Subject: Robot arm for our technical schools

Hello,

The regional education authority is fitting out robotics classrooms in its technical schools. We need a servo-driven humanoid robot arm: the right arm of a teaching robot, without its hand. We will call off 100 a year under one tender. Pupils should be able to see how each joint is driven.

The arm must raise at least 80° to the front and 60° outward, twist the upper arm by 80°, bend the elbow by 90° from straight and turn the wrist by 90°. Each joint should manage 60°/s. It must hold 0.15 kg at the wrist, hand included, anywhere in that range for 10 seconds. Pupils will also pull on it: a short pull of 100 N along the hanging arm must do no damage.

From shoulder axis to hand face we need at least 240 mm. Hanging straight, the arm may be 360 mm long overall and 150 mm deep at the shoulder. It may weigh 1.6 kg. It works indoors, in dry rooms.

The chest has a flat face with four M5 bolts on a rectangle 33 mm wide and 38 mm high. It supplies regulated 6.8 V at up to 15 A on an XT30 plug, behind its own stop switch, and one pulse line for each joint. The hand needs a 6 mm pilot hole and two M3 studs on a 14.6 mm circle, centred on the wrist axis, and a way through for its leads.

Schools buy spares locally, so drives, bearings and screws must be ordinary trade items. A technician with hand tools must be able to take off the forearm without disturbing the shoulder.

We understand that yours is a plastics-printing and light machining shop, with no moulding tools and little fitting labour.

Regards,
Equipment purchasing, Technical Schools

**Design reasoning**

**What a classroom does to an arm**

1. Two cases size the arm. The first is holding the payload with the arm straight out. At 266 mm from the shoulder axis, 0.15 kg asks 0.15 × 9.81 × 0.266 = 0.39 N m. With the arm's own weight I estimate 1.36 N m at the shoulder's front swing and 1.13 N m at its outward lift, both still to be tested. The second is the 100 N pull, which no servo needs to resist but every frame must survive.

2. All five drives are one standard hobby servo: 40 × 20 mm, 60 g, 2.4 N m at stall, 2.5 A. Schools then stock one spare. Five stalled servos draw 12.5 A, within the 15 A supply. I count half of stall, 1.2 N m, as working torque.

**Turning a limb without hanging it on a servo**

3. A limb bolted to the servo's output is the shortest layout. With the limb 40 mm from the servo, the pull bends the 5.9 mm spline with 4 N m: 4000 / 20.2 mm³ = 198 MPa, and the plastic case must take it too. A belt frees the servo from the limb, but on a 25 mm pulley 2.4 N m means 192 N of belt pull, plus tension and a tensioner. I choose a crank and a link, whose motion pupils can follow. They cannot turn right round, but 90 to 110° is enough. Each joint runs in two ball bearings of its own.

4. Twist and wrist use 25 mm cranks and levers with 30 mm links and centres: parallelograms, so 1:1. The lift's lever is 27.5 mm and gears its servo down by 1.1 to 1.3. The swing uses 35 mm for crank, link and lever, and gears down by 1.3 with the arm level, where it is needed.

**An elbow that starts from straight**

5. With a 30 mm link, a straight elbow would leave the link at 12.5° to its lever, with a moment arm of 25 × sin 12.5° = 5.4 mm. A 32 mm link raises that to about 14 mm. A dimple marks this link. A tail on the elbow frame stops the forearm 1.5° past straight.

| Axis | Needs, N m | Drive gives, working |
|---|---|---|
| Swing, level | 1.36 (estimate) | 1.2 × 1.3 = 1.56 |
| Swing, 70° up | 1.36 × sin 70° = 1.28 | 1.2 × 1.12 = 1.34 |
| Lift | 1.13 (estimate) | 1.2 × 1.1 = 1.32 |
| Twist | under 0.7 | 1.2 |
| Elbow | under 0.7 | 1.2 × 0.96 = 1.15 |
| Wrist | small; payload on the axis | 1.2 |

The twist and elbow figures put the whole forearm, wrist and payload, about 0.58 kg, at the hand face: 0.58 × 9.81 × 0.116 = 0.66 N m, rounded up for the elbow frame.

**The shoulder takes the pull**

6. A U-shaped bracket bolts to the chest and holds a 6804 and a 6004 bearing, 80 mm apart between centres. The pull acts 94 mm outboard of the first, so they carry about 217 and 117 N. Each chest bolt sees about 100 × 142.7 / (4 × 25.2) = 142 N from the twisting moment.

7. A printed 16 mm shaft would see 8.6 N m / 402 mm³ = 21 MPa, across its layers if printed upright. I use hollow 6061-T6 aluminium, at 38 MPa in its thinnest part. Its hexagon head is pressed into the yoke, and the lever's slit sleeve is clamped on a second hexagon, so neither joint has lost motion when new. Both grip through PETG, which creeps, so their play after long loading is still to be tested.

**One limb, used twice**

8. Upper arm and forearm could each have their own shape. Instead both use the same knuckle, with a honeycomb plate, and the same carrier screwed behind it. That halves the different limb pieces to print and stock. Each knuckle hangs in a fork 79.7 mm wide. The elbow frame and the wrist frame turn round the carriers on bearings 71 mm apart.

**Pivots that plastic cannot loosen**

9. A screw clamped on plastic loses its grip as the plastic creeps. At all eighteen small pivots a 6800 bearing sits in a reamed seat, and an M8 screw clamps an aluminium bush to a brass insert, metal on metal, at 3 N m. At the shaft's end a similar turned cap fills the 6004. The ribbed caps carry no load.

10. Bosses end 0.2 mm short of the walls. With its bushes out, a limb slides sideways from its fork.

**Hand, covers and wires**

11. The hub's pilot and studs are centred on the wrist axis; its body stands 6 mm behind, to make room for the pivot caps. The hand's leads pass through its floor and leave at the back.

12. A dome covers the lift's linkage. Closed, it would hide that drive from the pupils, so 17 honeycomb cells in its front show the crank and the link; at 6.9 mm across they are too narrow for a finger. Two arm covers leave the other linkages largely in view. Servo leads run up the back with a loop at each joint they cross. Those of elbow and wrist end in extension leads on the upper arm. A lead board under the bracket takes the XT30 plug and the pulse lines, and has a resettable 1.25 A fuse for each servo.

**Making 100 a year**

- Frames, links, cranks, covers and caps: PETG, filament-printed. No tools are needed, but each piece needs a flat face to stand on and its main load along the layers.
- Small bearing seats: printed tight, then reamed in jigs. The bracket's two are larger and are bored.
- Shaft, shaft cap and bushes: 6061-T6, turned; the shaft's hexagons are milled.
- Lead board: two-layer FR4.
- Bought: servos with disc horns, bearings, screws, heat-set inserts, plugs, the lead board's parts and ties.

**Assembly and service**

1. Ream and bore the seats, melt in the inserts, and press in the bearings on the bench.
2. Centre each servo and build its crank and link.
3. Screw the swing servo's seat into the bracket and slide in the lever. Push the shaft with its yoke through, close it with its cap, clamp the sleeve, and pin the link to the lever.
4. Slide the upper knuckle with its servo into the yoke and pin it with two bushes; a third connects the link.
5. Set the elbow frame round its carrier, pin it and its link in the same way, and screw the carrier behind the plate.
6. Repeat for forearm and wrist; add the hub.
7. Fit the board, leads and covers; set each servo's limits in a slow run.

The forearm comes off by three M8 screws with their bushes, two plugs and a tie.

**Check against the brief**

- Front raise 80°: met, 90°. Outward 60°: met, 68°. Twist 80°: met, 90°. Elbow 90°: met, 105° from straight. Wrist 90°: met, 110°.
- 60°/s: met on paper. The slowest place is the straight elbow, 400 / 4.6 = 87°/s unloaded. There 0.7 N m asks 0.7 / 4.6 = 0.15 N m of the servo, 6 % of stall, which leaves about 81°/s.
- 0.15 kg for 10 s: to be tested, with the finger guards fitted. The swing servo works hardest about 70° up, where its linkage gears it down by only 1.12: 1.28 / 1.12 = 1.14 N m, 48 % of stall. This is no load to hold for minutes. The 5 % left below working torque rests on an estimate: the moment must first be worked out from weighed parts, and the forearm lightened or the swing geared lower if it exceeds 1.34 N m there.
- 100 N pull: met by the shaft, 38 MPa against a yield of at least 240 MPa. Not shown for the printed frames: the stress across their layers has to be worked out, and they are to be tested.
- Reach 240 mm: met, 266 mm. Length 360 mm: met, about 325 mm with the studs. Depth 150 mm: met, 131 mm.
- Mass 1.6 kg: the design figure is 1.2 kg, and adding up the parts gives 1.37 kg. Both pass; to be weighed.
- Chest bolts: met, M5 on 33 × 38 mm. Hand mount: met, 6 mm pilot, two M3 studs on 14.6 mm and a 12 mm hole for the leads. Supply: the lead board carries the XT30 plug, a six-pin pulse header and the fuses, for 12.5 A at most; its tracks are still to be laid out, and it is to be tested.
- Dry rooms: met; the joints have no seals beyond those of their bearings.
- Visible drives: met at four joints, missed at the lift for part of its travel. At the lift, each cell of the dome's window opens 41 of its 69 mm², or 59 %, before the crank and the link. With the arm hanging, the yoke's front cheek still hides the link's lower half, though not the cap at its end. Beyond about 50° outward, the cheek and the dome's rib hide the whole link from the front, and only the crank shows; the linkage shows in full with the dome off (two screws). Cheek and rib need openings there.
- Trade spares: met, with standard servos and bearings and ISO screws. Removable forearm: met, nothing at the shoulder is undone.
- Little fitting labour: not shown; the hours for each arm have to be worked out.

Trade-offs, and what they leave open:

- There are no brakes, so the arm sinks without power. How fast must be measured before release; if it can hurt a pupil, swing and lift need brakes.
- Only the elbow has a hard stop, and the servos' potentiometers are the only sensors.
- Near straight, a blocked elbow lets its servo load the link with 2.4 N m / 3 mm = 800 N, about 30 MPa beside its inserts. At the stop it is 2.4 N m / 1.7 mm = 1400 N and 53 MPa, above PETG's roughly 50 MPa, and the 16 mm between its two bearings adds bending. The controller must end the travel at straight; the fuse only ends a lasting stall, so the link must be made stronger, for instance in aluminium, and is to be tested.

I do not accept that the linkages can pinch a pupil's finger: those of swing, twist, elbow and wrist lie open, and the lift's can be reached through the dome's open outer side. Before release, clear guards must keep fingers out of all five over their whole travel, and be light enough for the swing's small margin at 70°; whether they fit between the moving frames is still to be checked. The model does not yet have these guards.

design.py (build123d, millimetres) builds the pieces and their assembly, and ends with product, the parts list, where each made piece names the folder of its shop programs. Its other words: bodies: what moves as one, the first standing still; joins: how the copies of a body hold; joints: a tree, each at 0 in the pose drawn; flexible: thin and springy; stops: copies that meet at the end of a range; loops: pins that close a linkage; cables: drawn only; order: each copy with the way it comes from, and how far; show: about six seconds of the product at work; stands: false if it is held, hung or bolted down; mounted: what a wall, door or bench holds; part_of: the larger machine; yearly: how many are made in a year; spec: the ratings, loads, sizes and flows of such a product; drives: what moves each axis; tools: tool points with their payload. Part 1 of 3:

FILE: design.py
"""Right arm of a humanoid teaching kit: five hobby servos, each turning its joint through a crank and a link.

x points to the chest, y to the back, z up. Shoulder sizes count from the swing axis, above the lift axis.
The upper arm and the forearm share their pieces, which are drawn in one "limb" frame: the hinge is X,
the honeycomb plate faces -Y and the limb hangs along -Z.
"""

import math
from collections import defaultdict

from build123d import *


# ---- Axes
SHOULDER_HEIGHT = 268.1
ARM_Y = 1.7  # upper-arm twist axis behind the swing axis
LIFT_DROP = 12  # lift axis below the swing axis
TWIST_Y = -3  # limb frame: twist axis in front of the hinge
FOREARM_X = -25.2  # wrist axis beside the lift axis
ELBOW_Y, ELBOW_DROP = 10.3, 149.7
ELBOW_BEND = 18.5
RANGES = {  # the controller's limits, a little short of what would meet
    "swing": [-15, 90],  # crank and sleeve; crank and lever
    "lift": [-22, 68],  # link and knuckle; roof and dome
    "twist": [-3, 87],  # crank and post; roof and plate
    "elbow": [-ELBOW_BEND, 105 - ELBOW_BEND],  # knuckle and stop; cover and platform
    "wrist": [-30, 80],  # link and strut; frame and plate
}

# ---- Standard parts
M3, M3_CLEAR, M3_HEAD, M3_HEAD_HEIGHT = 3, 3.4, 5.5, 1.65  # ISO 7046
M3_NUT_FLATS, M3_NUT_HEIGHT, M3_NUT_POCKET = 5.5, 4, 5.45  # ISO 10511, pressed in
M5, M5_PITCH, M5_CLEAR = 5, 0.8, 5.5
M8, M8_PITCH, M8_CLEAR, M8_TAP_DRILL, M8_HEAD, M8_HEAD_HEIGHT = 8, 1.25, 8.4, 6.8, 15.8, 4.65  # ISO 7046
# Heat-set inserts are drawn at the size of their holes; the knurl stands beyond that and melts into the print
M3_INSERT_HOLE, M3_INSERT_LENGTH = 4, 5
M5_INSERT_KNURL, M5_INSERT_HOLE, M5_INSERT_LENGTH = 7.1, 6.4, 9.5
M8_INSERT_KNURL, M8_INSERT_HOLE, M8_INSERT_LENGTH = 10, 9.5, 6
SMALL_BORE, SMALL_D, SMALL_WIDTH, SMALL_RING = 10, 19, 5, 12.9  # bearing 6800, under the caps
LARGE_BORE, LARGE_D, LARGE_WIDTH, LARGE_RING = 20, 42, 12, 27  # bearing 6004
SLIM_D, SLIM_WIDTH, SLIM_RING, SLIM_LIP = 32, 7, 23.8, 29.5  # bearing 6804, in the bracket's outer cheek
LARGE_SEAL_D, LARGE_SEAL_WIDTH = 38.5, 1
SEAT_GRIP = 0.08  # a printed seat is this much under the bearing or shaft that is pressed into it
LEAD_IN = 0.4

# ---- Servo: origin on the output, under the ears; the lead leaves at +x
SERVO_LENGTH, SERVO_WIDTH, SERVO_NOSE = 40, 20, 10
SERVO_MID = SERVO_NOSE - SERVO_LENGTH / 2
SERVO_MIDDLE, SERVO_DOWN, SERVO_UP, SERVO_DECK = 19.5, 26, 10.3, 12
EAR_LENGTH, EAR_WIDTH, EAR_THICK, EAR_HOLE = 54.5, 18.5, 2.5, 4
EAR_HOLES = [(SERVO_MID + a * 49.5 / 2, b * 5) for a in (-1, 1) for b in (-1, 1)]  # standard servo: 49.5 x 10
SPLINE_D, SPLINE_TEETH, SPLINE_TOP = 5.9, 25, 16
LEAD_Z, LEAD_BOOT = -22.5, 3.5
HORN_D, HORN_THICK, HORN_TOP, HORN_HUB_D, HORN_HUB, HORN_PCD = 20, 2.5, 17.7, 9, 2.5, 14  # 25T disc horn
SERVO_VOLTS, SERVO_AMPS, STALL_TORQUE, SERVO_SPEED = 6.8, 2.5, 2.4, 400  # stalled, N m, degrees a second
SERVO_PLAY = 0.3  # each side, in its pocket
SEAT_DEPTH = 18  # of the blocks that the ears are screwed to
DRIVER_HOLE = 6  # lets a straight driver reach the two inner ear screws, at one end of the joint's range

# ---- Pivots and linkages
CAP_D, CAP_HEIGHT, CAP_RIBS, CAP_LIFT = 24, 4.8, 18, 0.5  # the screw's head lies flush with it
CAP_BORE, CAP_GRIP, CAP_RELIEF = 13, 0.05, 0.15  # on its bush's spigot, and under the head
SINK, LIP, LIP_BORE = 1.8, 1.2, 17  # a seat, from the cap's side: sink, bearing, lip
SEAT_BOTTOM = SINK + SMALL_WIDTH
WALL = SEAT_BOTTOM + LIP  # cranks, cheeks and plates that hold a 6800
GAP = 1.5  # between such a wall and what turns beside it
BOSS_D, SLIDE = 14, 0.2  # a boss ends this far short of the wall, so that a limb or a link slides in and out sideways
BUSH_FIT, BUSH_BORE, BUSH_CHAMFER = 0.02, 8.1, 0.3  # the journal under the bearing's bore
BUSH_NOSE_D, BUSH_FLANGE_D, FLANGE_Z, BUSH_TOP = 12.4, 14.4, -0.3, 2.2  # the nose touches the inner ring only
PILOT, PILOT_HOLE, LINK_FLOAT = 1, 10.1, 0.3  # an axle's bush reaches into its limb; a link floats each way between its bearings
AXLE_BUSH, LINK_BUSH = (-SINK, -WALL - SLIDE - PILOT), (LINK_FLOAT - SINK, -WALL - SLIDE)  # shoulder and end, from the cap's side of the wall
EYE_D, CRANK_WIDTH = 25.5, 18
LINK_WIDTH, LINK_THICK, LINK_ROUND = 15, 5.5, 2
CRANK, LINK = 25, 30
ELBOW_LINK = 32  # longer than those of the lift, twist and wrist, so that it stays clear of its dead point and lifts the forearm from straight
ELBOW_GAIN = (0.96, 1.3)  # what it gears the servo down, fully bent and as it stands; more toward straight
LINK_MARK_D, LINK_MARK_DEPTH = 4, 0.6  # a dimple toward the crank tells the elbow's link from the others
COLLAR_BORE, COLLAR_HEIGHT = 10.4, 1  # round the bush at the crank's end of the swing link
LIFT_LEVER, LIFT_LEVER_ANGLE, LIFT_GAIN = 27.5, 140, (1.1, 1.3)  # the link's pin in the yoke; the least and the most that it gears the servo down
LINK_Z = HORN_TOP + WALL + GAP  # above the servo's ears
FRAME_Z = LINK_Z + LINK_THICK + GAP  # the face that carries the link's other end
PIVOT_SCREW, AXLE_DEPTH = 20, 10
ROUND, HOLLOW_WALL = 2.5, 3.3  # edges of the frames; walls round their pockets

# ---- Swing joint
SWING_BAR = 35  # crank, link and lever alike
SWING_SERVO = (112, 2.5, 28)
SWING_LEVER_ANGLE = 217.5  # from +y toward +z
BRACKET_X0, BRACKET_X1, BRACKET_R, BRACKET_BACK, BRACKET_WALL = 60, 154.8, 28.6, 40, 12
BRACKET_CORNER, BRACKET_INSIDE = 14.5, 5
RING_D, RING_BORE, RING_HEIGHT = 48, 36, 2
SHELF_FRONT, SHELF_BOTTOM = -45, 13.5  # the swing servo's seat
FOOT_THICK, FOOT_BOTTOM, FOOT_KEY, FOOT_KEY_Z, FOOT_SCREWS = 8, -23, (8, 12, 2), 0, [(x, z) for x in (-4, 4) for z in (-18, 18)]  # its foot on the bracket's wall
CHEST_BOLTS = [(x, z) for x in (101, 134) for z in (-19, 19)]
BRACKET_POCKETS = [((74, 112), (-12, 12)), ((74, 94), (15, 25)), ((74, 94), (-22, -15)), ((130, 141), (-12, 12))]  # x, z, in the back
SHAFT_D, SHAFT_FLATS, SHAFT_FLATS_X, SHAFT_END_D, SHAFT_HEAD_FLATS, SHAFT_HEAD = 16, 14, 112, 13.5, 24, 8
SHAFT_BORE, SHAFT_BORE_DEPTH, SHAFT_THREAD, SHAFT_PILOT, SHAFT_CHAMFER, DRILL_POINT = 13, 62, 17, 46, 0.8, 140
SHAFT_MOUTH, SHAFT_MOUTH_DEPTH = 16, 26  # the bore is wider under the head and the journal
SHAFT_END, SHAFT_PLAY, SHAFT_END_FIT = BRACKET_X1 - 2.5, 0.1, 0.03  # its play in the lever and in its cap
SHAFT_CAP_D, SHAFT_CAP_PLUG, SHAFT_CAP_FLOOR = 23, 9, FLANGE_Z + SHAFT_END - BRACKET_X1  # its flange lies on the 6004's inner ring
SLEEVE_GAP, SLIT, SLIT_X = 0.5, 1, 103  # the sleeve's room at each lip, and the slit that lets the cross screw clamp it
SLEEVE_D, SLEEVE_NECK_D, SLEEVE_PIN_X, SLEEVE_PIN_ANGLE, SLEEVE_NUT = 24, 21, 120, 166, -9
RIB_AT, RIB_R, RIB_ANGLE, RIB_BLEND = 16, 4.5, 250, 1.5
LEVER_WIDTH, LEVER_THICK, LEVER_SIDE, LEVER_BOSS = 16.4, 11.5, 1.2, 12.8

# ---- Limb: knuckle with its honeycomb plate
KNUCKLE_X0, KNUCKLE_X1, KNUCKLE_GAP = -18, 44.3, 0.7
KNUCKLE_FRONT, KNUCKLE_BACK, KNUCKLE_TOP, KNUCKLE_BOTTOM = -19.4, 17, 7.3, -17.3
WINDOW_X, WINDOW_AT, WINDOW_WIDTH, WINDOW_ANGLE, CORE_R = (-13.5, 5.5), (-17.7, 3.2), 5.4, 152, 7.5
BARREL_STEP, BARREL_STEP_X, BARREL_STEP_Z = 0.8, 19, -0.8  # the flat at the barrel's front
PLATE_FACE, PLATE_THICK, PLATE_X1, PLATE_END = -25.2, 6, 23, -90.3
PLATE_BACK = PLATE_FACE + PLATE_THICK
PLATE_SCREWS = [(x, z) for x in (-8.8, 8.8) for z in (-34, -86)]
COVER_SCREWS = [(x, -64.4) for x in (-13.6, 13.6)]
SIDE_SCREWS = [(-15.5, z) for z in (-42.5, -85)]
CELL_FLATS, CELL_PITCH, CELL_COLUMNS, CELL_TOP, CELL_ROWS, CELL_TURN = 6.9, 9, 7.7, -42.3, 5, 6
HINGE_GROUND, HINGE_LEVER = 37, 49.5  # servo output and link pin, degrees from +Y toward +Z
HINGE_EARS = KNUCKLE_X0 - KNUCKLE_GAP + FRAME_Z
HINGE_SERVO = (HINGE_EARS, LINK * math.cos(math.radians(HINGE_GROUND)), LINK * math.sin(math.radians(HINGE_GROUND)))
BLOCK_LENGTH = 10  # beyond each end of a servo
FORK_X0, FORK_X1 = KNUCKLE_X0 - KNUCKLE_GAP - WALL, KNUCKLE_X1 + KNUCKLE_GAP + WALL
CHEEK_R, WINDOW_FLATS = 14.5, 20.5

# ---- Limb: carrier of the twist servo, and the frames that turn on it
TWIST_GROUND, TWIST_LEVER = 35.5, 92  # degrees from +X toward +Y
FLOOR_TOP, ROOF_TOP = -91, -19.3
TWIST_SERVO = (LINK * math.cos(math.radians(TWIST_GROUND)), TWIST_Y + LINK * math.sin(math.radians(TWIST_GROUND)), FLOOR_TOP + FRAME_Z)
CARRIER_R, CARRIER_CENTRE, CARRIER_BACK, CARRIER_WALL = 17, -12, 6.5, 2.5
CARRIER_TOP = ROOF_TOP - WALL - GAP
CARRIER_GAP = (-83, -67.5)  # the crank passes here
ROOF_R = 15

# ---- Elbow frame: origin on the upper-arm twist axis, on top of the platform
PLATFORM_FRONT, PLATFORM_BACK, PLATFORM_THICK, PLATFORM_CORNER = -22.7, 28.5, 9.3, 10
POST = [(-26, PLATFORM_FRONT), (-55, 13)]  # its slanted face
STOP_ANGLE, STOP_WIDTH, STOP_FOOT, STOP_ROOT = 1.5, 8, (35, 39.5), 6  # the knuckle meets a tail of the platform this far past straight
PLATFORM_POCKETS = [((-43, -18), (15.5, 24.5)), ((-5, 13), (16.5, 24.5)), ((-20, 13), (-19.5, -14.5))]  # x, y
ROOF_FRONT, ROOF_BACK = -15.7, 19
ROOF_WINDOWS = [((-25.5, 2), 19), ((-41, -11.5), 12)]  # centre, across flats
ARM_COVER_SCREWS = [(4.6, z) for z in (7.7, 52)]
COVER_WALL, COVER_ROUND = 2, 0.8
ARM_COVER_ROWS = [  # z, then the front wing's outline from its free edge
    (-4.5, [(-24.5, -39), (-36.3, -35.2), (-47, -28.8), (-54.8, -19.3)]),
    (14, [(-24.5, -39.7), (-36.4, -35.8), (-47.1, -28.9), (-54.8, -19.3)]),
    (33, [(-24.6, -42), (-36.8, -37.4), (-47.5, -29.6), (-55, -19.5)]),
    (52, [(-25, -45.8), (-37.5, -40), (-48.2, -30.8), (-55.2, -19.8)]),
    (73, [(-25.2, -46.2), (-38, -40.6), (-48.6, -31.2), (-55.3, -20)]),
]
ARM_COVER_FLAT, ARM_COVER_TIP = (-12.5, 15), (-50, 28.5)
ARM_COVER_RIBS = (7, 65.5)

# ---- Wrist
WRIST_HALF, WRIST_NECK, WRIST_BACK = 17.5, 12, 38
STRUT = [(-WRIST_HALF, 27), (-10.3, 29.3), (-4.8, 34.6), (-4.8, WRIST_BACK)]
HUB_D, HUB_BORE, HUB_Y, HUB_TOP, HUB_END, HUB_FLOOR = 46, 39.4, 3, -99, -116.4, 5.5
HUB_HOLE, HUB_HOLE_Y, HUB_WINDOW, HUB_KEY, SPIGOT_GAP = 12, 15, 14, (2, 4.5), 24  # the way of the hand's leads; the keys between the spigot's halves
HUB_SCREW_Z, HUB_SCREW_ANGLES = -103.5, (155, 205, 335)
HAND_PCD, HAND_SCREWS, HAND_INSERT, HAND_PILOT = 14.6, (90, 270), 3, 6  # about the wrist axis
FOREARM_COVER_ROWS = [  # Z, the front from its outer edge to the crease, then the wing
    (-18, [(-23.6, -20), (-20.5, -27.3), (-9, -30.7), (5, -32), (17, -31.2), (27.8, -29.2)], [(34, -23.3), (40, -13), (43, -1.2)]),
    (-42, [(-23.6, -20), (-20.5, -27.3), (-9, -30.7), (5, -32), (17, -31.2), (27.8, -29.2)], [(34, -23.3), (40, -13), (43, -1.2)]),
    (-66, [(-23.6, -20), (-20.5, -27.3), (-9, -30.9), (5, -32.2), (17, -31.4), (27.9, -29.3)], [(34, -23.3), (39.7, -13), (42.4, -1.3)]),
    (-82, [(-23.4, -20), (-20.4, -27.3), (-9, -30.9), (5, -32.2), (17, -31.3), (28, -29.3)], [(33.3, -23), (37.8, -13), (39.6, -2)]),
    (-98, [(-22.8, -20.5), (-19.8, -27.2), (-9, -30.4), (4, -31.4), (15.5, -30.3), (25.8, -27.8)], [(30.2, -21.8), (33.6, -13.2), (35, -3.2)]),
    (-113, [(-20, -23.5), (-16.5, -26.6), (-8, -28), (2, -27), (10.5, -24.4), (17.5, -20.4)], [(22, -16.2), (25.4, -11), (27.5, -5.8)]),
]
FOREARM_COVER_TOP, FOREARM_WING_TOP, FOREARM_HORN = -43.3, -19.8, 7
FOREARM_RIBS, FOREARM_RIB_BACK, FOREARM_GUSSET_TURN = (-50, -79), -5, 17  # they bear on the knuckle's flange; the gusset stands square to the wing

# ---- Shoulder yoke and dome
YOKE_X0, YOKE_X1, YOKE_TOP, FLANGE_D, YOKE_NOSE_D = 45, 54.5, 22, 40, 23.5
YOKE_POCKET = ((19, 38), (-3, 18))  # y, z
DOME_Y, DOME_AXIS, DOME_R, DOME_STRIP, DOME_FACE, DOME_WALL = 11.6, (16.5, -19), 71.2, 7.3, 58, 1.8
DOME_BLEND, DOME_CREASE = (39, 64.6), (43, 62.4)  # half width, radius
DOME_ROWS = [(51, 5.8, -15.5, 45.8, 45.5), (60, 2.5, -14, 30, 27), (64.3, 2, -16, 15.5, 13.5), (65.6, 2, -17, 2, 2)]  # the cheek's ellipses: half width, x, z, radii
DOME_RIM = [(-53, 64), (-4.7, -36.1), (70, 4.2)]
DOME_ARCH, DOME_ARCH_Z, DOME_EDGE, DOME_RIM_ROUND = (40.5, 29), 5, 3.5, 1
DOME_SCREW, DOME_SCREW_SEAT = (26.5, 26.3), 51
CHEEK_RIDGE = [(-9.3, -0.9), (DOME_SCREW[0] + 2, DOME_SCREW[1] + 10), (YOKE_X0 + 4, YOKE_TOP)]  # x, z: the top of the yoke's cheeks
DOME_RIB, DOME_RIB_X, RIB_GAP = 2.4, (10, 46), 0.15  # a rib of the dome straddles each cheek
DOME_WINDOW_X, DOME_WINDOW = -17, [(9, 2), (4.5, 3), (9, 3), (4.5, 4), (9, 3), (4.5, 2)]  # columns of cells in the front: lowest z, how many

# ---- Lead board, face down under the bracket, clear of the face that meets the chest
BOARD_Y, BOARD_SIZE, BOARD_CORNER, BOARD_THICK, BOARD_STAND, BOARD_POST, BOARD_RELIEF = 26, (70, 27), 2, 1.6, 3, 8, 2
BOARD_HOLES = [(x, y) for x in (-31, 31) for y in (-9.5, 9.5)]
SOCKETS = [(-8.5 + 5.5 * k, -5) for k in range(5)]  # lift, twist, elbow, wrist, swing
POWER_AT, POWER_PLUG, POWER_PITCH, POWER_PIN, POWER_HOLE = (-7, 8), (10.2, 5.2, 12), 5, 1.6, 1.8  # XT30
PULSE_AT, PULSE_PINS = (7.5, 8), 6  # a line for each joint, and ground
FUSES, FUSE = [(x, 2.4) for x, _ in SOCKETS], (4.5, 3.2, 1)  # one beside each socket, size 1812
CAPACITOR_AT, CAPACITOR, CAPACITOR_PITCH = (22, -6), (8, 12), 3.5
PIN_PITCH, PIN, PIN_HOLE, CONTACT_GAP, PIN_LENGTH = 2.54, 0.64, 1, 0.56, 6  # JR servo connector
PLUG, PLUG_KEY, PLUG_PLAY = (2.7, 7.9, 14), 0.7, 0.1
SHROUD, SHROUD_DEPTH, SOCKET_BASE, LINE_SOCKET_BASE = (4.4, 10), 7, 2.5, 11

# ---- Servo leads and their ties
WIRE_D, LAYER = 1.3, 1.4  # a lead is three wires side by side; leads lie flat on each other
SADDLE_LENGTH, SADDLE_WIDTH, SADDLE_HEIGHT, SADDLE_SLOT = 8, 5, 3.6, (3.5, 2)
TIE_WIDTH, TIE_THICK, TIE_HEAD = 2.5, 1, (5, 3.6, 4.7)


def polar(radius, degrees, centre=(0, 0)):
    return (centre[0] + radius * math.cos(math.radians(degrees)), centre[1] + radius * math.sin(math.radians(degrees)))


def at(origin, z_dir, x_dir=None):
    return Location(Plane(origin=origin, x_dir=x_dir, z_dir=z_dir))


def outline(*corners):
    """A face through corners (u, v) or (u, v, radius)."""
    with BuildSketch(mode=Mode.PRIVATE) as sketch:
        with BuildLine():
            Polyline(*[c[:2] for c in corners], close=True)
        make_face()
        for corner in corners:
            if len(corner) > 2:
                fillet(sketch.vertices().sort_by_distance((*corner[:2], 0))[0], corner[2])
    return sketch.sketch


def stadium(r0, r1, to):
    """The face that joins a circle at the origin to one at the point "to"."""
    way = math.degrees(math.atan2(to[1], to[0]))
    side = math.degrees(math.acos((r0 - r1) / math.hypot(*to)))
    with BuildSketch(mode=Mode.PRIVATE) as sketch:
        with BuildLine():
            ThreePointArc(polar(r0, way + side), polar(r0, way + 180), polar(r0, way - side))
            Line(polar(r0, way - side), polar(r1, way - side, to))
            ThreePointArc(polar(r1, way - side, to), polar(r1, way, to), polar(r1, way + side, to))
            Line(polar(r1, way + side, to), polar(r0, way + side))
        make_face()
    return sketch.sketch


def slab(face, plane, start, end, near=0, far=0):
    """The face drawn on plane and extruded from start to end, with the edges of its two sides rounded."""
    with BuildPart(mode=Mode.PRIVATE) as part:
        with BuildSketch(plane.offset(start)):
            add(face)
        extrude(amount=end - start, dir=plane.z_dir)
        for index, radius in ((0, near), (-1, far)):
            if radius:
                fillet(part.faces().sort_by(Axis(plane.origin, plane.z_dir))[index].edges(), radius)
    return part.part


def turned(*points):
    """The solid of the profile (radius, z) about z."""
    with BuildPart(mode=Mode.PRIVATE) as part:
        with BuildSketch(Plane.XZ):
            add(outline(*points))
        revolve(axis=Axis.Z)
    return part.part


def rod(d, z0, z1):
    return turned((0, z0), (d / 2, z0), (d / 2, z1), (0, z1))


def hexagon(flats, z0, z1, turn=0):
    return slab(outline(*[polar(flats / math.sqrt(3), turn + 60 * k) for k in range(6)]), Plane.XY, z0, z1)


def block(x, y, z, radius=0):
    with BuildPart(mode=Mode.PRIVATE) as part:
        with Locations((x[0], y[0], z[0])):
            Box(x[1] - x[0], y[1] - y[0], z[1] - z[0], align=Align.MIN)
        if radius:
            fillet(part.edges(), radius)
    return part.part


def cut(tool, *places):
    add([place * tool for place in places or [Pos()]], mode=Mode.SUBTRACT)


def border(faces):
    """The edges round a patch of faces."""
    edges = [edge for face in faces for edge in face.edges()]
    return [edge for edge in edges if edges.count(edge) == 1]


def countersink(depth, above=0.5):
    """For an M3 countersunk head whose top lies at z = 0."""
    rim = M3_HEAD / 2 + 0.25
    cone = M3_HEAD_HEIGHT + M3 / 2
    return turned((0, above), (rim, above), (rim, rim - cone), (M3_CLEAR / 2, M3_CLEAR / 2 - cone), (M3_CLEAR / 2, -depth), (0, -depth))


def insert_hole(depth=M3_INSERT_LENGTH + 2):
    r = M3_INSERT_HOLE / 2
    return turned((0, 0), (r + 0.3, 0), (r, -0.3), (r, -depth), (0, -depth))


def small_seat():
    """For a 6800 that goes in from +z, down to the lip."""
    r, lip = (SMALL_D - SEAT_GRIP) / 2, LIP_BORE / 2
    return turned((0, 0), (r + LEAD_IN, 0), (r, -LEAD_IN), (r, -SEAT_BOTTOM), (lip, -SEAT_BOTTOM), (lip, -WALL), (0, -WALL))


def boss(height):
    """Round a pivot's insert; its end lies at z = 0."""
    return turned((0, 0), (BOSS_D / 2 - LEAD_IN, 0), (BOSS_D / 2, -LEAD_IN), (BOSS_D / 2, -height), (0, -height))


def pivot_hole(depth, pilot=0):
    """From a boss's end: the pilot of a bush, an M8 insert on its shoulder, and room for the screw's tip."""
    r, floor = M8_INSERT_HOLE / 2, -pilot - M8_INSERT_LENGTH
    mouth = [(PILOT_HOLE / 2 + 0.3, 0), (PILOT_HOLE / 2, -0.3), (PILOT_HOLE / 2, -pilot), (r, -pilot)] if pilot else [(r + 0.3, 0), (r, -0.3)]
    return turned((0, 0), *mouth, (r, floor), (M8_CLEAR / 2, floor), (M8_CLEAR / 2, -depth), (0, -depth))


def pocket(u, v, radius=2):
    return outline((u[0], v[0], radius), (u[1], v[0], radius), (u[1], v[1], radius), (u[0], v[1], radius))


def link_room(direction):
    return stadium(LINK_WIDTH / 2 + 0.7, LINK_WIDTH / 2 + 0.7, polar(LINK, direction))


def add_saddle(place, foot=1):
    with BuildPart(mode=Mode.PRIVATE) as saddle:
        add(block((-foot, SADDLE_HEIGHT), (-SADDLE_WIDTH / 2, SADDLE_WIDTH / 2), (-SADDLE_LENGTH / 2, SADDLE_LENGTH / 2)))
        cut(block((0, SADDLE_SLOT[1]), (-SADDLE_WIDTH, SADDLE_WIDTH), (-SADDLE_SLOT[0] / 2, SADDLE_SLOT[0] / 2)))
    add(place * saddle.part)


def ear_inserts(servo):
    """They go in from behind, so that the ear screws draw them onto their shoulders."""
    return [servo * at((x, y, -SEAT_DEPTH), (0, 0, -1)) for x, y in EAR_HOLES]


def cut_servo_pocket(servo):
    """Standard servo, 40 x 20: the window for the case, and the holes of the ear screws and their inserts."""
    length, width = SERVO_LENGTH / 2 + SERVO_PLAY, SERVO_WIDTH / 2 + SERVO_PLAY
    side = [(length, width), (length, 1 - width), (length + 1, -width)]  # with a lead-in at the open side
    cut(slab(outline(*side, *[(-x, y) for x, y in reversed(side)]), Plane.XY, -SERVO_DOWN - 1, SERVO_DECK), servo * Pos(SERVO_MID, 0))
    cut(rod(M3_CLEAR, -SEAT_DEPTH - 1, 1), *ear_inserts(servo))
    cut(insert_hole(M3_INSERT_LENGTH), *ear_inserts(servo))


def cut_driver_holes(servo):
    cut(rod(DRIVER_HOLE, FRAME_Z - 1, FRAME_Z + WALL + 11), *[servo * Pos(x, y) for x, y in EAR_HOLES if x < 0])


# ---- Frames of the three kinds of drive, and where the bearings sit in a fork and in a twist frame
SWING_AXIS = at((0, 0, 0), (1, 0, 0), (0, 1, 0))
SWING_PLACE = at(SWING_SERVO, (-1, 0, 0), (0, 1, 0))
HINGE_PLACE = at(HINGE_SERVO, (-1, 0, 0), (0, 1, 0))
TWIST_PLACE = at(TWIST_SERVO, (0, 0, -1), (1, 0, 0))
SWING_PIN = polar(SWING_BAR, SWING_LEVER_ANGLE)
TWIST_PIN = polar(CRANK, TWIST_LEVER, (0, TWIST_Y))
FORK_SEATS = [at((FORK_X0, 0, 0), (-1, 0, 0)), at((FORK_X1, 0, 0), (1, 0, 0))]
TWIST_SEATS = [at((0, TWIST_Y, ROOF_TOP), (0, 0, 1)), at((0, TWIST_Y, FLOOR_TOP - WALL), (0, 0, -1))]
TWIST_PIN_SEAT = at((*TWIST_PIN, FLOOR_TOP - WALL), (0, 0, -1))
UPPER_ARM = Pos(0, ARM_Y, -LIFT_DROP) * Rot(0, 0, 90)
ELBOW = Pos(FOREARM_X, ELBOW_Y, -ELBOW_DROP)
FOREARM = ELBOW * Rot(-ELBOW_BEND, 0, 0)
PLATFORM = Pos(-TWIST_Y, ARM_Y, FLOOR_TOP - LIFT_DROP)
SLEEVE_X0, SLEEVE_X1 = BRACKET_X0 + LARGE_WIDTH + RING_HEIGHT + SLEEVE_GAP, BRACKET_X1 - LARGE_WIDTH - RING_HEIGHT - SLEEVE_GAP
JOURNAL_END, FLATS_END = SLEEVE_X0 - 0.5, SLEEVE_X1 - 1
SLEEVE_PIN = at((SLEEVE_PIN_X, 0, 0), (0, *polar(1, SLEEVE_PIN_ANGLE)), (1, 0, 0))
SHAFT_TURN = SLEEVE_PIN_ANGLE + 30  # the cross screw meets two flats
SHAFT_CROSS = at((*polar(SHAFT_FLATS / 2, -30), SLEEVE_PIN_X), (*polar(1, -30), 0))
BOARD = at(((BRACKET_X0 + BRACKET_X1) / 2, BOARD_Y, -BRACKET_R - BOARD_STAND), (0, 0, -1), (1, 0, 0))
LARGE_SEATS = [at((BRACKET_X0, 0, 0), (-1, 0, 0)), at((BRACKET_X1, 0, 0), (1, 0, 0))]
SLIM_SINK = LARGE_WIDTH - SLIM_WIDTH
SLIM_SEAT = LARGE_SEATS[0] * Pos(0, 0, -SLIM_SINK)
YOKE_NOSE = at(SLIM_SEAT.position, (1, 0, 0))  # it lies on the 6804's inner ring
FOOT = at((SWING_SERVO[0] + SEAT_DEPTH / 2, BRACKET_BACK - BRACKET_WALL, FOOT_KEY_Z), (0, 1, 0), (1, 0, 0))
SHELF_HOLE = at((SWING_SERVO[0] + SEAT_DEPTH / 2, SHELF_FRONT, SWING_SERVO[2]), (0, -1, 0))
LEVER_EYE = at((SWING_SERVO[0] - HORN_TOP, *SWING_PIN), (1, 0, 0))  # in the plane of the crank's eye
CHEST_SEATS = [at((x, BRACKET_BACK - BRACKET_WALL, z), (0, -1, 0)) for x, z in CHEST_BOLTS]  # from inside: the bolts draw the inserts onto their shoulders
DOME_INSERTS = [at((DOME_SCREW[0], ARM_Y + y, DOME_SCREW[1]), (0, side, 0)) for y, side in ((FORK_X0, -1), (FORK_X1, 1))]
FORK_AXLES = [seat * Pos(0, 0, -WALL - SLIDE) for seat in FORK_SEATS]  # the ends of the bosses
TWIST_AXLES = [seat * Pos(0, 0, -WALL - SLIDE) for seat in TWIST_SEATS]
LINK_BOSS = GAP - SLIDE
LINK_BOSSES = {  # the crank's end first
    **{length: [at((0, 0, -LINK_BOSS), (0, 0, -1)), Pos(length, 0, LINK_THICK + LINK_BOSS)] for length in (LINK, ELBOW_LINK)},
    SWING_BAR: [at((x, 0, -LINK_BOSS), (0, 0, -1)) for x in (0, SWING_BAR)],
}
LINK_PIECES = {LINK: "Link", ELBOW_LINK: "Elbow link", SWING_BAR: "Swing link"}
LIFT_PIN_SEAT = at((FORK_X0, *polar(LIFT_LEVER, LIFT_LEVER_ANGLE)), (-1, 0, 0))
ELBOW_PIN_SEAT = at((FORK_X0, *polar(CRANK, HINGE_LEVER)), (-1, 0, 0))
ELBOW_FORK = PLATFORM.inverse() * ELBOW

# Saddles for the cable ties, each in its piece's frame: x stands up from the face, the leads run along z
KNUCKLE_SADDLE = at((HINGE_EARS + SEAT_DEPTH, 32, 4), (0, 1, 0), (1, 0, 0))
PLATFORM_SADDLE = ELBOW_FORK * at((HINGE_EARS + STOP_WIDTH / 2, STOP_FOOT[1], 38), (0, 0, 1), (0, 1, 0))
CARRIER_SADDLE = at((38.5, TWIST_SERVO[1] + SERVO_WIDTH / 2, TWIST_SERVO[2] + SEAT_DEPTH / 2), (0, 0, 1), (0, 1, 0))
YOKE_SADDLE = at((22, ARM_Y + FORK_X1, -3), (2, 0, -1), (0, 1, 0))
BRACKET_SADDLE = at((BRACKET_X0 + 5.5, 28, -BRACKET_R - BOARD_STAND), (0, -1, 0), (0, 0, -1))
WRIST_SADDLE = at((-WRIST_HALF + 7.5, WRIST_BACK, -84), (0, 0, 1), (0, 1, 0))  # for the hand's leads


def twisted(angle):
    """The twist servo's place, seen from a frame that has turned by so much."""
    return Pos(0, TWIST_Y) * Rot(0, 0, -angle) * Pos(0, -TWIST_Y) * TWIST_PLACE


def crank_eye(length):
    return at((length, 0, 0), (0, 0, -1))


YOKE_SEATS = [UPPER_ARM * seat for seat in FORK_SEATS + [LIFT_PIN_SEAT]]
WRIST_SEATS = TWIST_SEATS + [TWIST_PIN_SEAT]
ELBOW_SEATS = [PLATFORM.inverse() * UPPER_ARM * seat for seat in WRIST_SEATS] + [ELBOW_FORK * seat for seat in FORK_SEATS + [ELBOW_PIN_SEAT]]


# ---- Bought parts
def make_servo_top():
    x0, x1 = SERVO_NOSE - SERVO_LENGTH, SERVO_NOSE
    with BuildPart() as top:
        add(slab(outline((x0, 0), (x1, 0), (x1, SERVO_UP - 2), (x1 - 6, SERVO_UP), (x0 + 12, SERVO_UP), (x0, SERVO_UP - 1.5)), Plane.XZ, -SERVO_WIDTH / 2, SERVO_WIDTH / 2))
        chamfer(top.edges().filter_by(Axis.Z), 0.6)
        with BuildSketch():
            with Locations((SERVO_MID, 0)):
                RectangleRounded(EAR_LENGTH, EAR_WIDTH, 2)
            with Locations(*EAR_HOLES):
                Circle(EAR_HOLE / 2, mode=Mode.SUBTRACT)
            with Locations(*[(x + math.copysign(2, x), y) for x, y in EAR_HOLES]):
                Rectangle(4, 1.4, mode=Mode.SUBTRACT)
        extrude(amount=EAR_THICK)
        add(slab(outline((x0 + 2, SERVO_UP - 3), (x1 - 3, SERVO_UP - 3), (x1 - 3, SERVO_UP + 0.5), (x0 + 6, SERVO_UP + 0.5)), Plane.XZ, -8.5, 8.5))
        for x, way in ((x0, -1), (x1, 1)):  # a gusset on each ear
            add(slab(outline((x - way, EAR_THICK), (x + 6.5 * way, EAR_THICK), (x - way, EAR_THICK + 2.2)), Plane.XZ, -0.7, 0.7))
        cut(block((x0 + 7, x0 + 18), (-6.5, 6.5), (SERVO_UP + 0.3, SERVO_DECK)))  # the label's recess
        add(rod(13, SERVO_UP, SERVO_DECK))
        cut(rod(SPLINE_D + 0.2, SERVO_DECK - 6, SERVO_DECK))
    return top.part


def case_outline():
    with BuildSketch(mode=Mode.PRIVATE) as case:
        with Locations((SERVO_MID, 0)):
            Rectangle(SERVO_LENGTH, SERVO_WIDTH)
        chamfer(case.vertices(), 0.6)
    return case.sketch


def make_servo_middle():
    return slab(case_outline(), Plane.XY, -SERVO_MIDDLE, 0)


def make_servo_bottom():
    with BuildPart() as bottom:
        add(block((SERVO_NOSE - SERVO_LENGTH, SERVO_NOSE), (-SERVO_WIDTH / 2, SERVO_WIDTH / 2), (-SERVO_DOWN, -SERVO_MIDDLE)))
        chamfer(bottom.faces().sort_by(Axis.Z)[0].edges(), 1.4)
        add(slab(case_outline(), Plane.XY, -SERVO_DOWN, -SERVO_MIDDLE), mode=Mode.INTERSECT)
        with Locations((SERVO_MID, 0, -SERVO_DOWN)):
            with GridLocations(SERVO_LENGTH - 5, SERVO_WIDTH - 5, 2, 2):  # the four case screws
                Cylinder(3.2, 3, mode=Mode.SUBTRACT)
                Cylinder(2, 1.5, align=(Align.CENTER, Align.CENTER, Align.MIN))
                Box(2.4, 0.5, 1.4, mode=Mode.SUBTRACT)
                Box(0.5, 2.4, 1.4, mode=Mode.SUBTRACT)
        add(block((SERVO_NOSE, SERVO_NOSE + LEAD_BOOT), (-3.2, 3.2), (LEAD_Z - 1.8, LEAD_Z + 1.8)))
    return bottom.part


def spline(d):
    return outline(*[polar(d / 2 - 0.25 * (k % 2), 180 * k / SPLINE_TEETH) for k in range(2 * SPLINE_TEETH)])


def make_servo_output():
    with BuildPart() as output:
        add(rod(SPLINE_D, SERVO_DECK - 6, HORN_TOP - HORN_THICK - HORN_HUB))
        add(slab(spline(SPLINE_D), Plane.XY, SERVO_DECK, SPLINE_TOP))
        cut(rod(M3, SPLINE_TOP - 6, SPLINE_TOP))
    return output.part


def make_horn():
    low = HORN_TOP - HORN_THICK
    with BuildPart() as horn:
        add(turned((M3_CLEAR / 2, low - HORN_HUB), (HORN_HUB_D / 2, low - HORN_HUB), (HORN_HUB_D / 2, low), (HORN_D / 2, low), (HORN_D / 2, HORN_TOP), (M3_CLEAR / 2, HORN_TOP)))
        cut(slab(spline(SPLINE_D + 0.04), Plane.XY, SERVO_DECK, SPLINE_TOP))
        cut(rod(M3, low, HORN_TOP), *PolarLocations(HORN_PCD / 2, 4, 45).locations)
        cut(rod(2, low, HORN_TOP), *PolarLocations(HORN_PCD / 2 + 0.5, 4).locations)
    return horn.part


def cut_cross(span, top):
    """A cross recess in a screw's head."""
    wing = slab(outline((-span / 2, top), (span / 2, top), (span / 8, top - span / 2.2), (-span / 8, top - span / 2.2)), Plane.XZ, -span / 10, span / 10)
    cut(wing, Rot(0, 0, 0), Rot(0, 0, 90))
    cut(slab(outline(*[polar(span / 3.6, 90 * k) for k in range(4)]), Plane.XY, top - span / 5, top))


def make_countersunk_screw(d, length):
    """ISO 7046; the origin is the middle of the head's top."""
    head, height = {M3: (M3_HEAD, M3_HEAD_HEIGHT), M8: (M8_HEAD, M8_HEAD_HEIGHT)}[d]
    with BuildPart() as screw:
        add(turned((0, 0), (head / 2, 0), (head / 2, (head - d) / 2 - height), (d / 2, -height), (d / 2, d / 16 - length), (d / 2 - d / 16, -length), (0, -length)))
        cut_cross(0.55 * head, 0)
    return screw.part


def make_pan_screw(length):
    """ISO 7045 M3."""
    with BuildPart() as screw:
        add(turned((0, 2.4), (1.6, 2.4), (2.8, 1.08), (2.8, 0), (M3 / 2, 0), (M3 / 2, 0.36 - length), (M3 / 2 - 0.36, -length), (0, -length)))
        cut_cross(3, 2.4)
    return screw.part


def make_lock_nut():
    """ISO 10511 M3, with its nylon ring on top."""
    with BuildPart() as nut:
        add(hexagon(M3_NUT_FLATS, 0, 2.4))
        add(turned((0, 2.4), (2.6, 2.4), (2.6, 3.6), (2.2, M3_NUT_HEIGHT), (0, M3_NUT_HEIGHT)))
        cut(rod(M3, 0, M3_NUT_HEIGHT))
    return nut.part


def make_insert(d, outside, length):
    return turned((d / 2, 0), (outside / 2, 0), (outside / 2, -length), (d / 2, -length))


def make_small_inner_ring():
    bore, r, c = SMALL_BORE / 2, SMALL_RING / 2, 0.3
    return turned((bore, c), (bore + c, 0), (r, 0), (r, SMALL_WIDTH), (bore + c, SMALL_WIDTH), (bore, SMALL_WIDTH - c))


def shielded_ring(inner_ring, shields, outside, width):
    """A bearing's outer ring with its two shields, which lie a little under its faces."""
    bore, rim, r = inner_ring / 2 + 0.1, shields / 2, outside / 2
    return turned((bore, 0.3), (rim, 0.3), (rim, 0), (r, 0), (r, width), (rim, width), (rim, width - 0.3), (bore, width - 0.3))


def make_small_outer_ring():
    return shielded_ring(SMALL_RING, LIP_BORE, SMALL_D, SMALL_WIDTH)


def make_large_inner_ring():
    return turned((LARGE_BORE / 2, 0), (LARGE_RING / 2 - 1, 0), (LARGE_RING / 2 - 1, LARGE_WIDTH), (LARGE_BORE / 2, LARGE_WIDTH))


def make_large_outer_ring():
    bore, rim, r, seal = LARGE_RING / 2 - 0.95, LARGE_SEAL_D / 2, LARGE_D / 2, LARGE_SEAL_WIDTH + 0.3
    return turned((bore, seal), (rim, seal), (rim, 0), (r, 0), (r, LARGE_WIDTH), (rim, LARGE_WIDTH), (rim, LARGE_WIDTH - seal), (bore, LARGE_WIDTH - seal))


def make_large_seal():
    return turned((LARGE_RING / 2 - 0.9, 0), (LARGE_SEAL_D / 2, 0), (LARGE_SEAL_D / 2, LARGE_SEAL_WIDTH), (LARGE_RING / 2 - 0.9, LARGE_SEAL_WIDTH))


def make_slim_inner_ring():
    return turned((LARGE_BORE / 2, 0), (SLIM_RING / 2, 0), (SLIM_RING / 2, SLIM_WIDTH), (LARGE_BORE / 2, SLIM_WIDTH))


def make_slim_outer_ring():
    return shielded_ring(SLIM_RING, SLIM_LIP, SLIM_D, SLIM_WIDTH)


def plug_outline(play=0):
    """JR servo plug: the two bevels key it."""
    x, y = PLUG[0] / 2 + play, PLUG[1] / 2 + play
    return outline((-x, -y), (x - PLUG_KEY, -y), (x, PLUG_KEY - y), (x, y - PLUG_KEY), (x - PLUG_KEY, y), (-x, y))


def shrouded_pins(base, tail=0):
    """Three pins along y in a keyed shroud, on z = 0."""
    top = base + SHROUD_DEPTH
    with BuildPart(mode=Mode.PRIVATE) as socket:
        Box(*SHROUD, top, align=(Align.CENTER, Align.CENTER, Align.MIN))
        cut(slab(plug_outline(PLUG_PLAY), Plane.XY, base, top))
        chamfer(socket.faces().sort_by(Axis.Z)[-1].inner_wires()[0].edges(), 0.3)
        with Locations((0, 0, -tail)), GridLocations(0, PIN_PITCH, 1, 3):
            Box(PIN, PIN, tail + base + PIN_LENGTH, align=(Align.CENTER, Align.CENTER, Align.MIN))
    return socket.part


def make_socket():
    return shrouded_pins(SOCKET_BASE, 3)


def make_line_socket():
    return shrouded_pins(LINE_SOCKET_BASE)


def power_outline(wall=0):
    """XT30: two cut corners key it."""
    x, y, key = POWER_PLUG[0] / 2 - wall, POWER_PLUG[1] / 2 - wall, 1.5
    return outline((-x, -y), (x - key, -y), (x, key - y), (x, y - key), (x - key, y), (-x, y))


def make_power_plug():
    """Two pins in a shroud, upright on the board."""
    with BuildPart() as plug:
        add(slab(power_outline(), Plane.XY, 0, POWER_PLUG[2]))
        cut(slab(power_outline(0.8), Plane.XY, 3, POWER_PLUG[2]))
        for x in (-POWER_PITCH / 2, POWER_PITCH / 2):
            add(Pos(x, 0) * rod(2, 1, POWER_PLUG[2] - 2))
            add(Pos(x, 0) * rod(POWER_PIN, -3, 2))
    return plug.part


def make_pulse_header():
    """The wall behind its pins keys it."""
    half = PULSE_PINS * PIN_PITCH / 2
    with BuildPart() as header:
        add(block((-half, half), (-2.5, 3.3), (0, 3.2)))
        add(block((2.5 - half, half - 2.5), (2.3, 3.3), (3, 11)))
        with Locations((0, 0, -3)), GridLocations(PIN_PITCH, 0, PULSE_PINS, 1):
            Box(PIN, PIN, 14, align=(Align.CENTER, Align.CENTER, Align.MIN))
    return header.part


def make_fuse():
    return block((-FUSE[0] / 2, FUSE[0] / 2), (-FUSE[1] / 2, FUSE[1] / 2), (0, FUSE[2]))


def make_capacitor():
    with BuildPart() as capacitor:
        add(rod(CAPACITOR[0], 0, CAPACITOR[1]))
        add([Pos(x, 0) * rod(PIN, -3, 1) for x in (-CAPACITOR_PITCH / 2, CAPACITOR_PITCH / 2)])
    return capacitor.part


def make_plug():
    with BuildPart() as plug:
        add(slab(plug_outline(), Plane.XY, 0, PLUG[2]))
        with GridLocations(0, PIN_PITCH, 1, 3):
            Box(CONTACT_GAP, PIN, 2 * PLUG[2], mode=Mode.SUBTRACT)
            with Locations((0, 0, PLUG[2])):
                Box(1.6, 1.6, 8, mode=Mode.SUBTRACT)
    return plug.part


def make_tie(height, width=SADDLE_WIDTH):
    """Drawn shut round a saddle's bridge and what lies on it."""
    low, high = SADDLE_SLOT[1], SADDLE_HEIGHT + height
    side = [(low, SADDLE_WIDTH / 2), (SADDLE_HEIGHT, width / 2), (high, width / 2)]
    inside = outline(*side, *[(x, -y) for x, y in reversed(side)])
    with BuildPart() as tie:
        with BuildSketch():
            add(inside)
            offset(amount=TIE_THICK)
            add(inside, mode=Mode.SUBTRACT)
        extrude(amount=TIE_WIDTH / 2, both=True)
        add(block((high + TIE_THICK - TIE_HEAD[0], high + TIE_THICK), (width / 2 + 0.5, width / 2 + 0.5 + TIE_HEAD[1]), (-TIE_HEAD[2] / 2, TIE_HEAD[2] / 2), 0.5))
    return tie.part


# ---- Pivots and linkages
def cut_pivot_countersink(bore, relief=0):
    """For the M8 countersunk head, whose top lies flush with the cap."""
    rim, cone = M8_HEAD / 2 + 0.3, CAP_HEIGHT - M8_HEAD_HEIGHT - M8 / 2 - relief
    cut(turned((0, CAP_HEIGHT), (rim, CAP_HEIGHT), (rim, cone + rim), (bore / 2, cone + bore / 2), (bore / 2, -PIVOT_SCREW), (0, -PIVOT_SCREW)))


def make_cap():
    """Trim only: it is pressed on its bush, and the screw's head clears it."""
    r, flat, rim = CAP_D / 2, CAP_D / 2 - 2.6, 1.6
    with BuildPart() as cap:
        with BuildSketch(Plane.XZ):
            with BuildLine():
                Polyline((flat, CAP_HEIGHT), (0, CAP_HEIGHT), (0, CAP_LIFT), (r, CAP_LIFT), (r, rim))
                RadiusArc((r, rim), (flat, CAP_HEIGHT), -4)
            make_face()
        revolve(axis=Axis.Z)
        groove = at((r - 0.2, 0, rim + 1), (-2.6, 0, CAP_HEIGHT - rim)) * rod(1.7, -2, 5)
        cut(groove, *[Rot(0, 0, 360 * (k + 0.5) / CAP_RIBS) for k in range(CAP_RIBS)])
        cut_pivot_countersink(CAP_BORE, CAP_RELIEF)
        chamfer(cap.faces().sort_by(Axis.Z)[0].inner_wires()[0].edges(), BUSH_CHAMFER)
    return cap.part


def bush_profile(bore, end, steps):
    """Radius and z of a bush's outside in its seat's frame: the journal in a bearing's bore, the steps up to its flange, and the spigot for the cap."""
    journal, spigot, c = (bore - BUSH_FIT) / 2, (CAP_BORE + CAP_GRIP) / 2, BUSH_CHAMFER
    return [(journal - c, end), (journal, end + c), (journal, steps[0][1]), *steps, (steps[-1][0], CAP_LIFT), (spigot, CAP_LIFT), (spigot, BUSH_TOP - c), (spigot - c / 2, BUSH_TOP)]


def pin_profile(shoulder, end):
    return bush_profile(SMALL_BORE, end, [(BUSH_NOSE_D / 2, shoulder), (BUSH_NOSE_D / 2, FLANGE_Z), (BUSH_FLANGE_D / 2, FLANGE_Z)])


def shaft_cap_profile():
    return bush_profile(LARGE_BORE, FLANGE_Z - SHAFT_CAP_PLUG, [(SHAFT_CAP_D / 2, FLANGE_Z)])


def bush(profile):
    """The pin of a pivot: the screw clamps it to the insert, metal on metal, at 3 N m"""
    with BuildPart(mode=Mode.PRIVATE) as part:
        add(turned((0, profile[0][1]), *profile, (0, BUSH_TOP)))
        cut_pivot_countersink(BUSH_BORE)
    return part.part


def make_axle_bush():
    return bush(pin_profile(*AXLE_BUSH))


def make_link_bush():
    return bush(pin_profile(*LINK_BUSH))


def make_shaft_cap():
    """A bush that fills the 6004, slips over the shaft's end and bottoms on it"""
    r, end = SHAFT_END_D / 2, FLANGE_Z - SHAFT_CAP_PLUG
    with BuildPart() as cap:
        add(bush(shaft_cap_profile()))
        cut(turned((0, end), (r + LEAD_IN, end), (r, end + LEAD_IN), (r, SHAFT_CAP_FLOOR), (0, SHAFT_CAP_FLOOR)))
    return cap.part


def crank(length):
    """Lies on the horn at z = 0."""
    with BuildPart(mode=Mode.PRIVATE) as part:
        with BuildSketch():
            Circle(HORN_D / 2)
            with Locations((length, 0)):
                Circle(EYE_D / 2)
            Rectangle(length, CRANK_WIDTH, align=(Align.MIN, Align.CENTER))
        extrude(amount=WALL)
        fillet(part.edges().filter_by(Plane.XY), 1)
        cut(small_seat(), crank_eye(length))
        cut(countersink(WALL), *[Pos(0, 0, WALL) * p for p in PolarLocations(HORN_PCD / 2, 4, 45).locations])
        cut(rod(6, 0, WALL))
    return part.part


def make_crank():
    return crank(CRANK)


def make_swing_crank():
    return crank(SWING_BAR)


def link(length):
    """An insert goes into each eye from the end of its boss, down to a shoulder."""
    with BuildPart(mode=Mode.PRIVATE) as part:
        add(slab(stadium(LINK_WIDTH / 2, LINK_WIDTH / 2, (length, 0)), Plane.XY, 0, LINK_THICK, LINK_ROUND, LINK_ROUND))
        add([end * boss(LINK_BOSS + LINK_ROUND) for end in LINK_BOSSES[length]])
        cut(pivot_hole(LINK_BOSS + LINK_THICK), *LINK_BOSSES[length])
    return part.part


def make_link():
    return link(LINK)


def make_elbow_link():
    with BuildPart() as part:
        add(link(ELBOW_LINK))
        cut(rod(LINK_MARK_D, 0, LINK_MARK_DEPTH), Pos(ELBOW_LINK / 2, 0))
    return part.part


def make_swing_link():
    """Both its bushes enter from one side and hold it one way; the other way, a collar meets the inner ring of the crank's bearing."""
    bore, rim = COLLAR_BORE / 2, BOSS_D / 2 - LEAD_IN
    with BuildPart() as part:
        add(link(SWING_BAR))
        add(LINK_BOSSES[SWING_BAR][0] * turned((bore, 0), (rim, 0), (rim, COLLAR_HEIGHT), (bore + BUSH_CHAMFER, COLLAR_HEIGHT), (bore, COLLAR_HEIGHT - BUSH_CHAMFER)))
    return part.part

# ---- Swing joint
def make_bracket():
    """The U that is bolted to the chest."""
    inside = BRACKET_BACK - BRACKET_WALL
    x0, x1 = BRACKET_X0 + BRACKET_WALL, BRACKET_X1 - BRACKET_WALL
    with BuildPart() as bracket:
        front = -BRACKET_R - 1
        add(slab(outline((BRACKET_X0, front), (x0, front), (x0, inside, BRACKET_INSIDE), (x1, inside, BRACKET_INSIDE), (x1, front), (BRACKET_X1, front),
                         (BRACKET_X1, BRACKET_BACK, BRACKET_CORNER), (BRACKET_X0, BRACKET_BACK, BRACKET_CORNER)), Plane.XY, -BRACKET_R, BRACKET_R))
        with BuildSketch(Plane.YZ.offset(BRACKET_X0)):
            Rectangle(2 * BRACKET_R, 3 * BRACKET_R, align=(Align.MAX, Align.CENTER))
            Circle(BRACKET_R, mode=Mode.SUBTRACT)
        extrude(amount=BRACKET_X1 - BRACKET_X0, mode=Mode.SUBTRACT)
        rim = [e for e in bracket.edges() if abs(e.center().Z) > BRACKET_R - 0.01 and e.length > BRACKET_WALL + 0.01 or e.geom_type == GeomType.CIRCLE]
        fillet(rim, ROUND)
        # the key and the screws of the servo's seat
        width, height, depth = FOOT_KEY
        cut(block((-width / 2 - 0.15, width / 2 + 0.15), (-height / 2 - 0.15, height / 2 + 0.15), (0, depth + 0.3)), FOOT)
        cut(countersink(BRACKET_WALL), *[FOOT * Pos(x, y, BRACKET_WALL) for x, y in FOOT_SCREWS])
        # seats of the 6004 and the 6804, each against a raised lip
        r, slim = (LARGE_D - SEAT_GRIP) / 2, (SLIM_D - SEAT_GRIP) / 2
        lip = -LARGE_WIDTH - RING_HEIGHT
        add([p * turned((0, 1 - LARGE_WIDTH), (RING_D / 2, 1 - LARGE_WIDTH), (RING_D / 2, lip, 1.5), (0, lip)) for p in LARGE_SEATS])
        cut(turned((0, 0), (r + LEAD_IN, 0), (r, -LEAD_IN), (r, -LARGE_WIDTH), (RING_BORE / 2, -LARGE_WIDTH), (RING_BORE / 2, lip), (0, lip)), LARGE_SEATS[1])
        cut(turned((0, 0), (slim + LEAD_IN, 0), (slim + LEAD_IN, -SLIM_SINK), (slim, -SLIM_SINK - LEAD_IN), (slim, -LARGE_WIDTH), (SLIM_LIP / 2, -LARGE_WIDTH),
                   (SLIM_LIP / 2, lip + 0.6), (RING_BORE / 2, lip + 0.6), (RING_BORE / 2, lip), (0, lip)), LARGE_SEATS[0])
        # pockets in the back
        for x, z in BRACKET_POCKETS:
            cut(slab(pocket(x, z, 3), Plane.XZ, -BRACKET_BACK, -inside - HOLLOW_WALL))
        # the chest's bolts, and four pads for the lead board
        r = M5_INSERT_HOLE / 2
        cut(turned((0, 0), (r + 0.3, 0), (r, -0.3), (r, -M5_INSERT_LENGTH), (M5_CLEAR / 2, -M5_INSERT_LENGTH), (M5_CLEAR / 2, -BRACKET_WALL), (0, -BRACKET_WALL)), *CHEST_SEATS)
        across, along = BOARD_HOLES[-1]
        for side in (-1, 1):
            ledge = pocket((across - BOARD_POST / 2, across + BOARD_POST - 1), (-along - BOARD_POST / 2, along + BOARD_POST / 2), 3)
            add(BOARD * Rot(0, 0, 90 - 90 * side) * slab(ledge, Plane.XY, -BOARD_STAND - 4, 0))
        cut(block((-across - BOARD_POST, across + BOARD_POST), (BOARD_POST / 2 - along, along - BOARD_POST / 2), (-BOARD_RELIEF, 0)), BOARD)
        cut(insert_hole(M3_INSERT_LENGTH + 1), *[BOARD * Pos(x, y) for x, y in BOARD_HOLES])
        add_saddle(BRACKET_SADDLE, foot=BOARD_STAND + ROUND)
    return bracket.part


def make_swing_seat():
    """Holds the swing servo by its ears; keyed and screwed to the bracket's back wall."""
    wall, top, nose = BRACKET_BACK - BRACKET_WALL, SWING_SERVO[2] + SERVO_WIDTH / 2, SWING_SERVO[1] + SERVO_NOSE
    side = outline((SHELF_FRONT, SHELF_BOTTOM, 6), (wall - FOOT_THICK, SHELF_BOTTOM, 3), (wall - FOOT_THICK, FOOT_BOTTOM, 3), (wall, FOOT_BOTTOM), (wall, BRACKET_R - ROUND),
                   (wall - 3, BRACKET_R - 0.5), (nose + 7.5, top, 5), (SHELF_FRONT, top, ROUND + 0.2))
    with BuildPart() as seat:
        add(slab(side, Plane.YZ, SWING_SERVO[0], SWING_SERVO[0] + SEAT_DEPTH, 0, ROUND - 0.5))
        with BuildSketch(Plane(FOOT)):
            Rectangle(*FOOT_KEY[:2])
        extrude(amount=FOOT_KEY[2], taper=10)
        cut_servo_pocket(SWING_PLACE)
        cut(insert_hole(M3_INSERT_LENGTH + 1), *[FOOT * Pos(x, y) for x, y in FOOT_SCREWS])
        cut(insert_hole(), SHELF_HOLE)
    return seat.part


def shaft_profile():
    """Radius and z of the turned outside, from the tapped end to the head."""
    end, shank, journal, c = (SHAFT_END_D - SHAFT_END_FIT) / 2, SHAFT_D / 2, LARGE_BORE / 2, SHAFT_CHAMFER
    return [(end - c, SHAFT_END), (end, SHAFT_END - c), (end, FLATS_END), (shank, FLATS_END - shank + end), (shank, JOURNAL_END + c), (journal, JOURNAL_END + c + shank - journal),
            (journal, YOKE_X0 + SHAFT_HEAD)]


def drilled(d, depth):
    return turned((0, 0), (d / 2, 0), (d / 2, -depth), (0, -depth - d / 2 / math.tan(math.radians(DRILL_POINT / 2))))


def make_shaft():
    """Along z, which is x in the shoulder: hexagon head in the yoke, journal, hollow shank, hexagon in the lever, tapped end"""
    with BuildPart() as shaft:
        add(turned((0, SHAFT_END), *shaft_profile(), (0, YOKE_X0 + SHAFT_HEAD)))
        with BuildSketch(Plane.XY.offset(SHAFT_FLATS_X)):
            Circle(SHAFT_D)
            RegularPolygon(SHAFT_FLATS / 2, 6, major_radius=False, mode=Mode.SUBTRACT)
        extrude(amount=FLATS_END - SHAFT_FLATS_X, mode=Mode.SUBTRACT)
        add(hexagon(SHAFT_HEAD_FLATS, YOKE_X0, YOKE_X0 + SHAFT_HEAD))
        for bore in ((SHAFT_BORE, SHAFT_BORE_DEPTH), (SHAFT_MOUTH, SHAFT_MOUTH_DEPTH)):
            cut(drilled(*bore), at((0, 0, YOKE_X0), (0, 0, -1)))
        cut(drilled(M8_TAP_DRILL, SHAFT_PILOT), Pos(0, 0, SHAFT_END))
        cut(turned((0, 0), (M8 / 2 + LEAD_IN, 0), (M8 / 2, -LEAD_IN), (M8 / 2, -SHAFT_THREAD), (0, -SHAFT_THREAD)), Pos(0, 0, SHAFT_END))
        cut(rod(M3_CLEAR, -SHAFT_D, 1), SHAFT_CROSS)
    return shaft.part
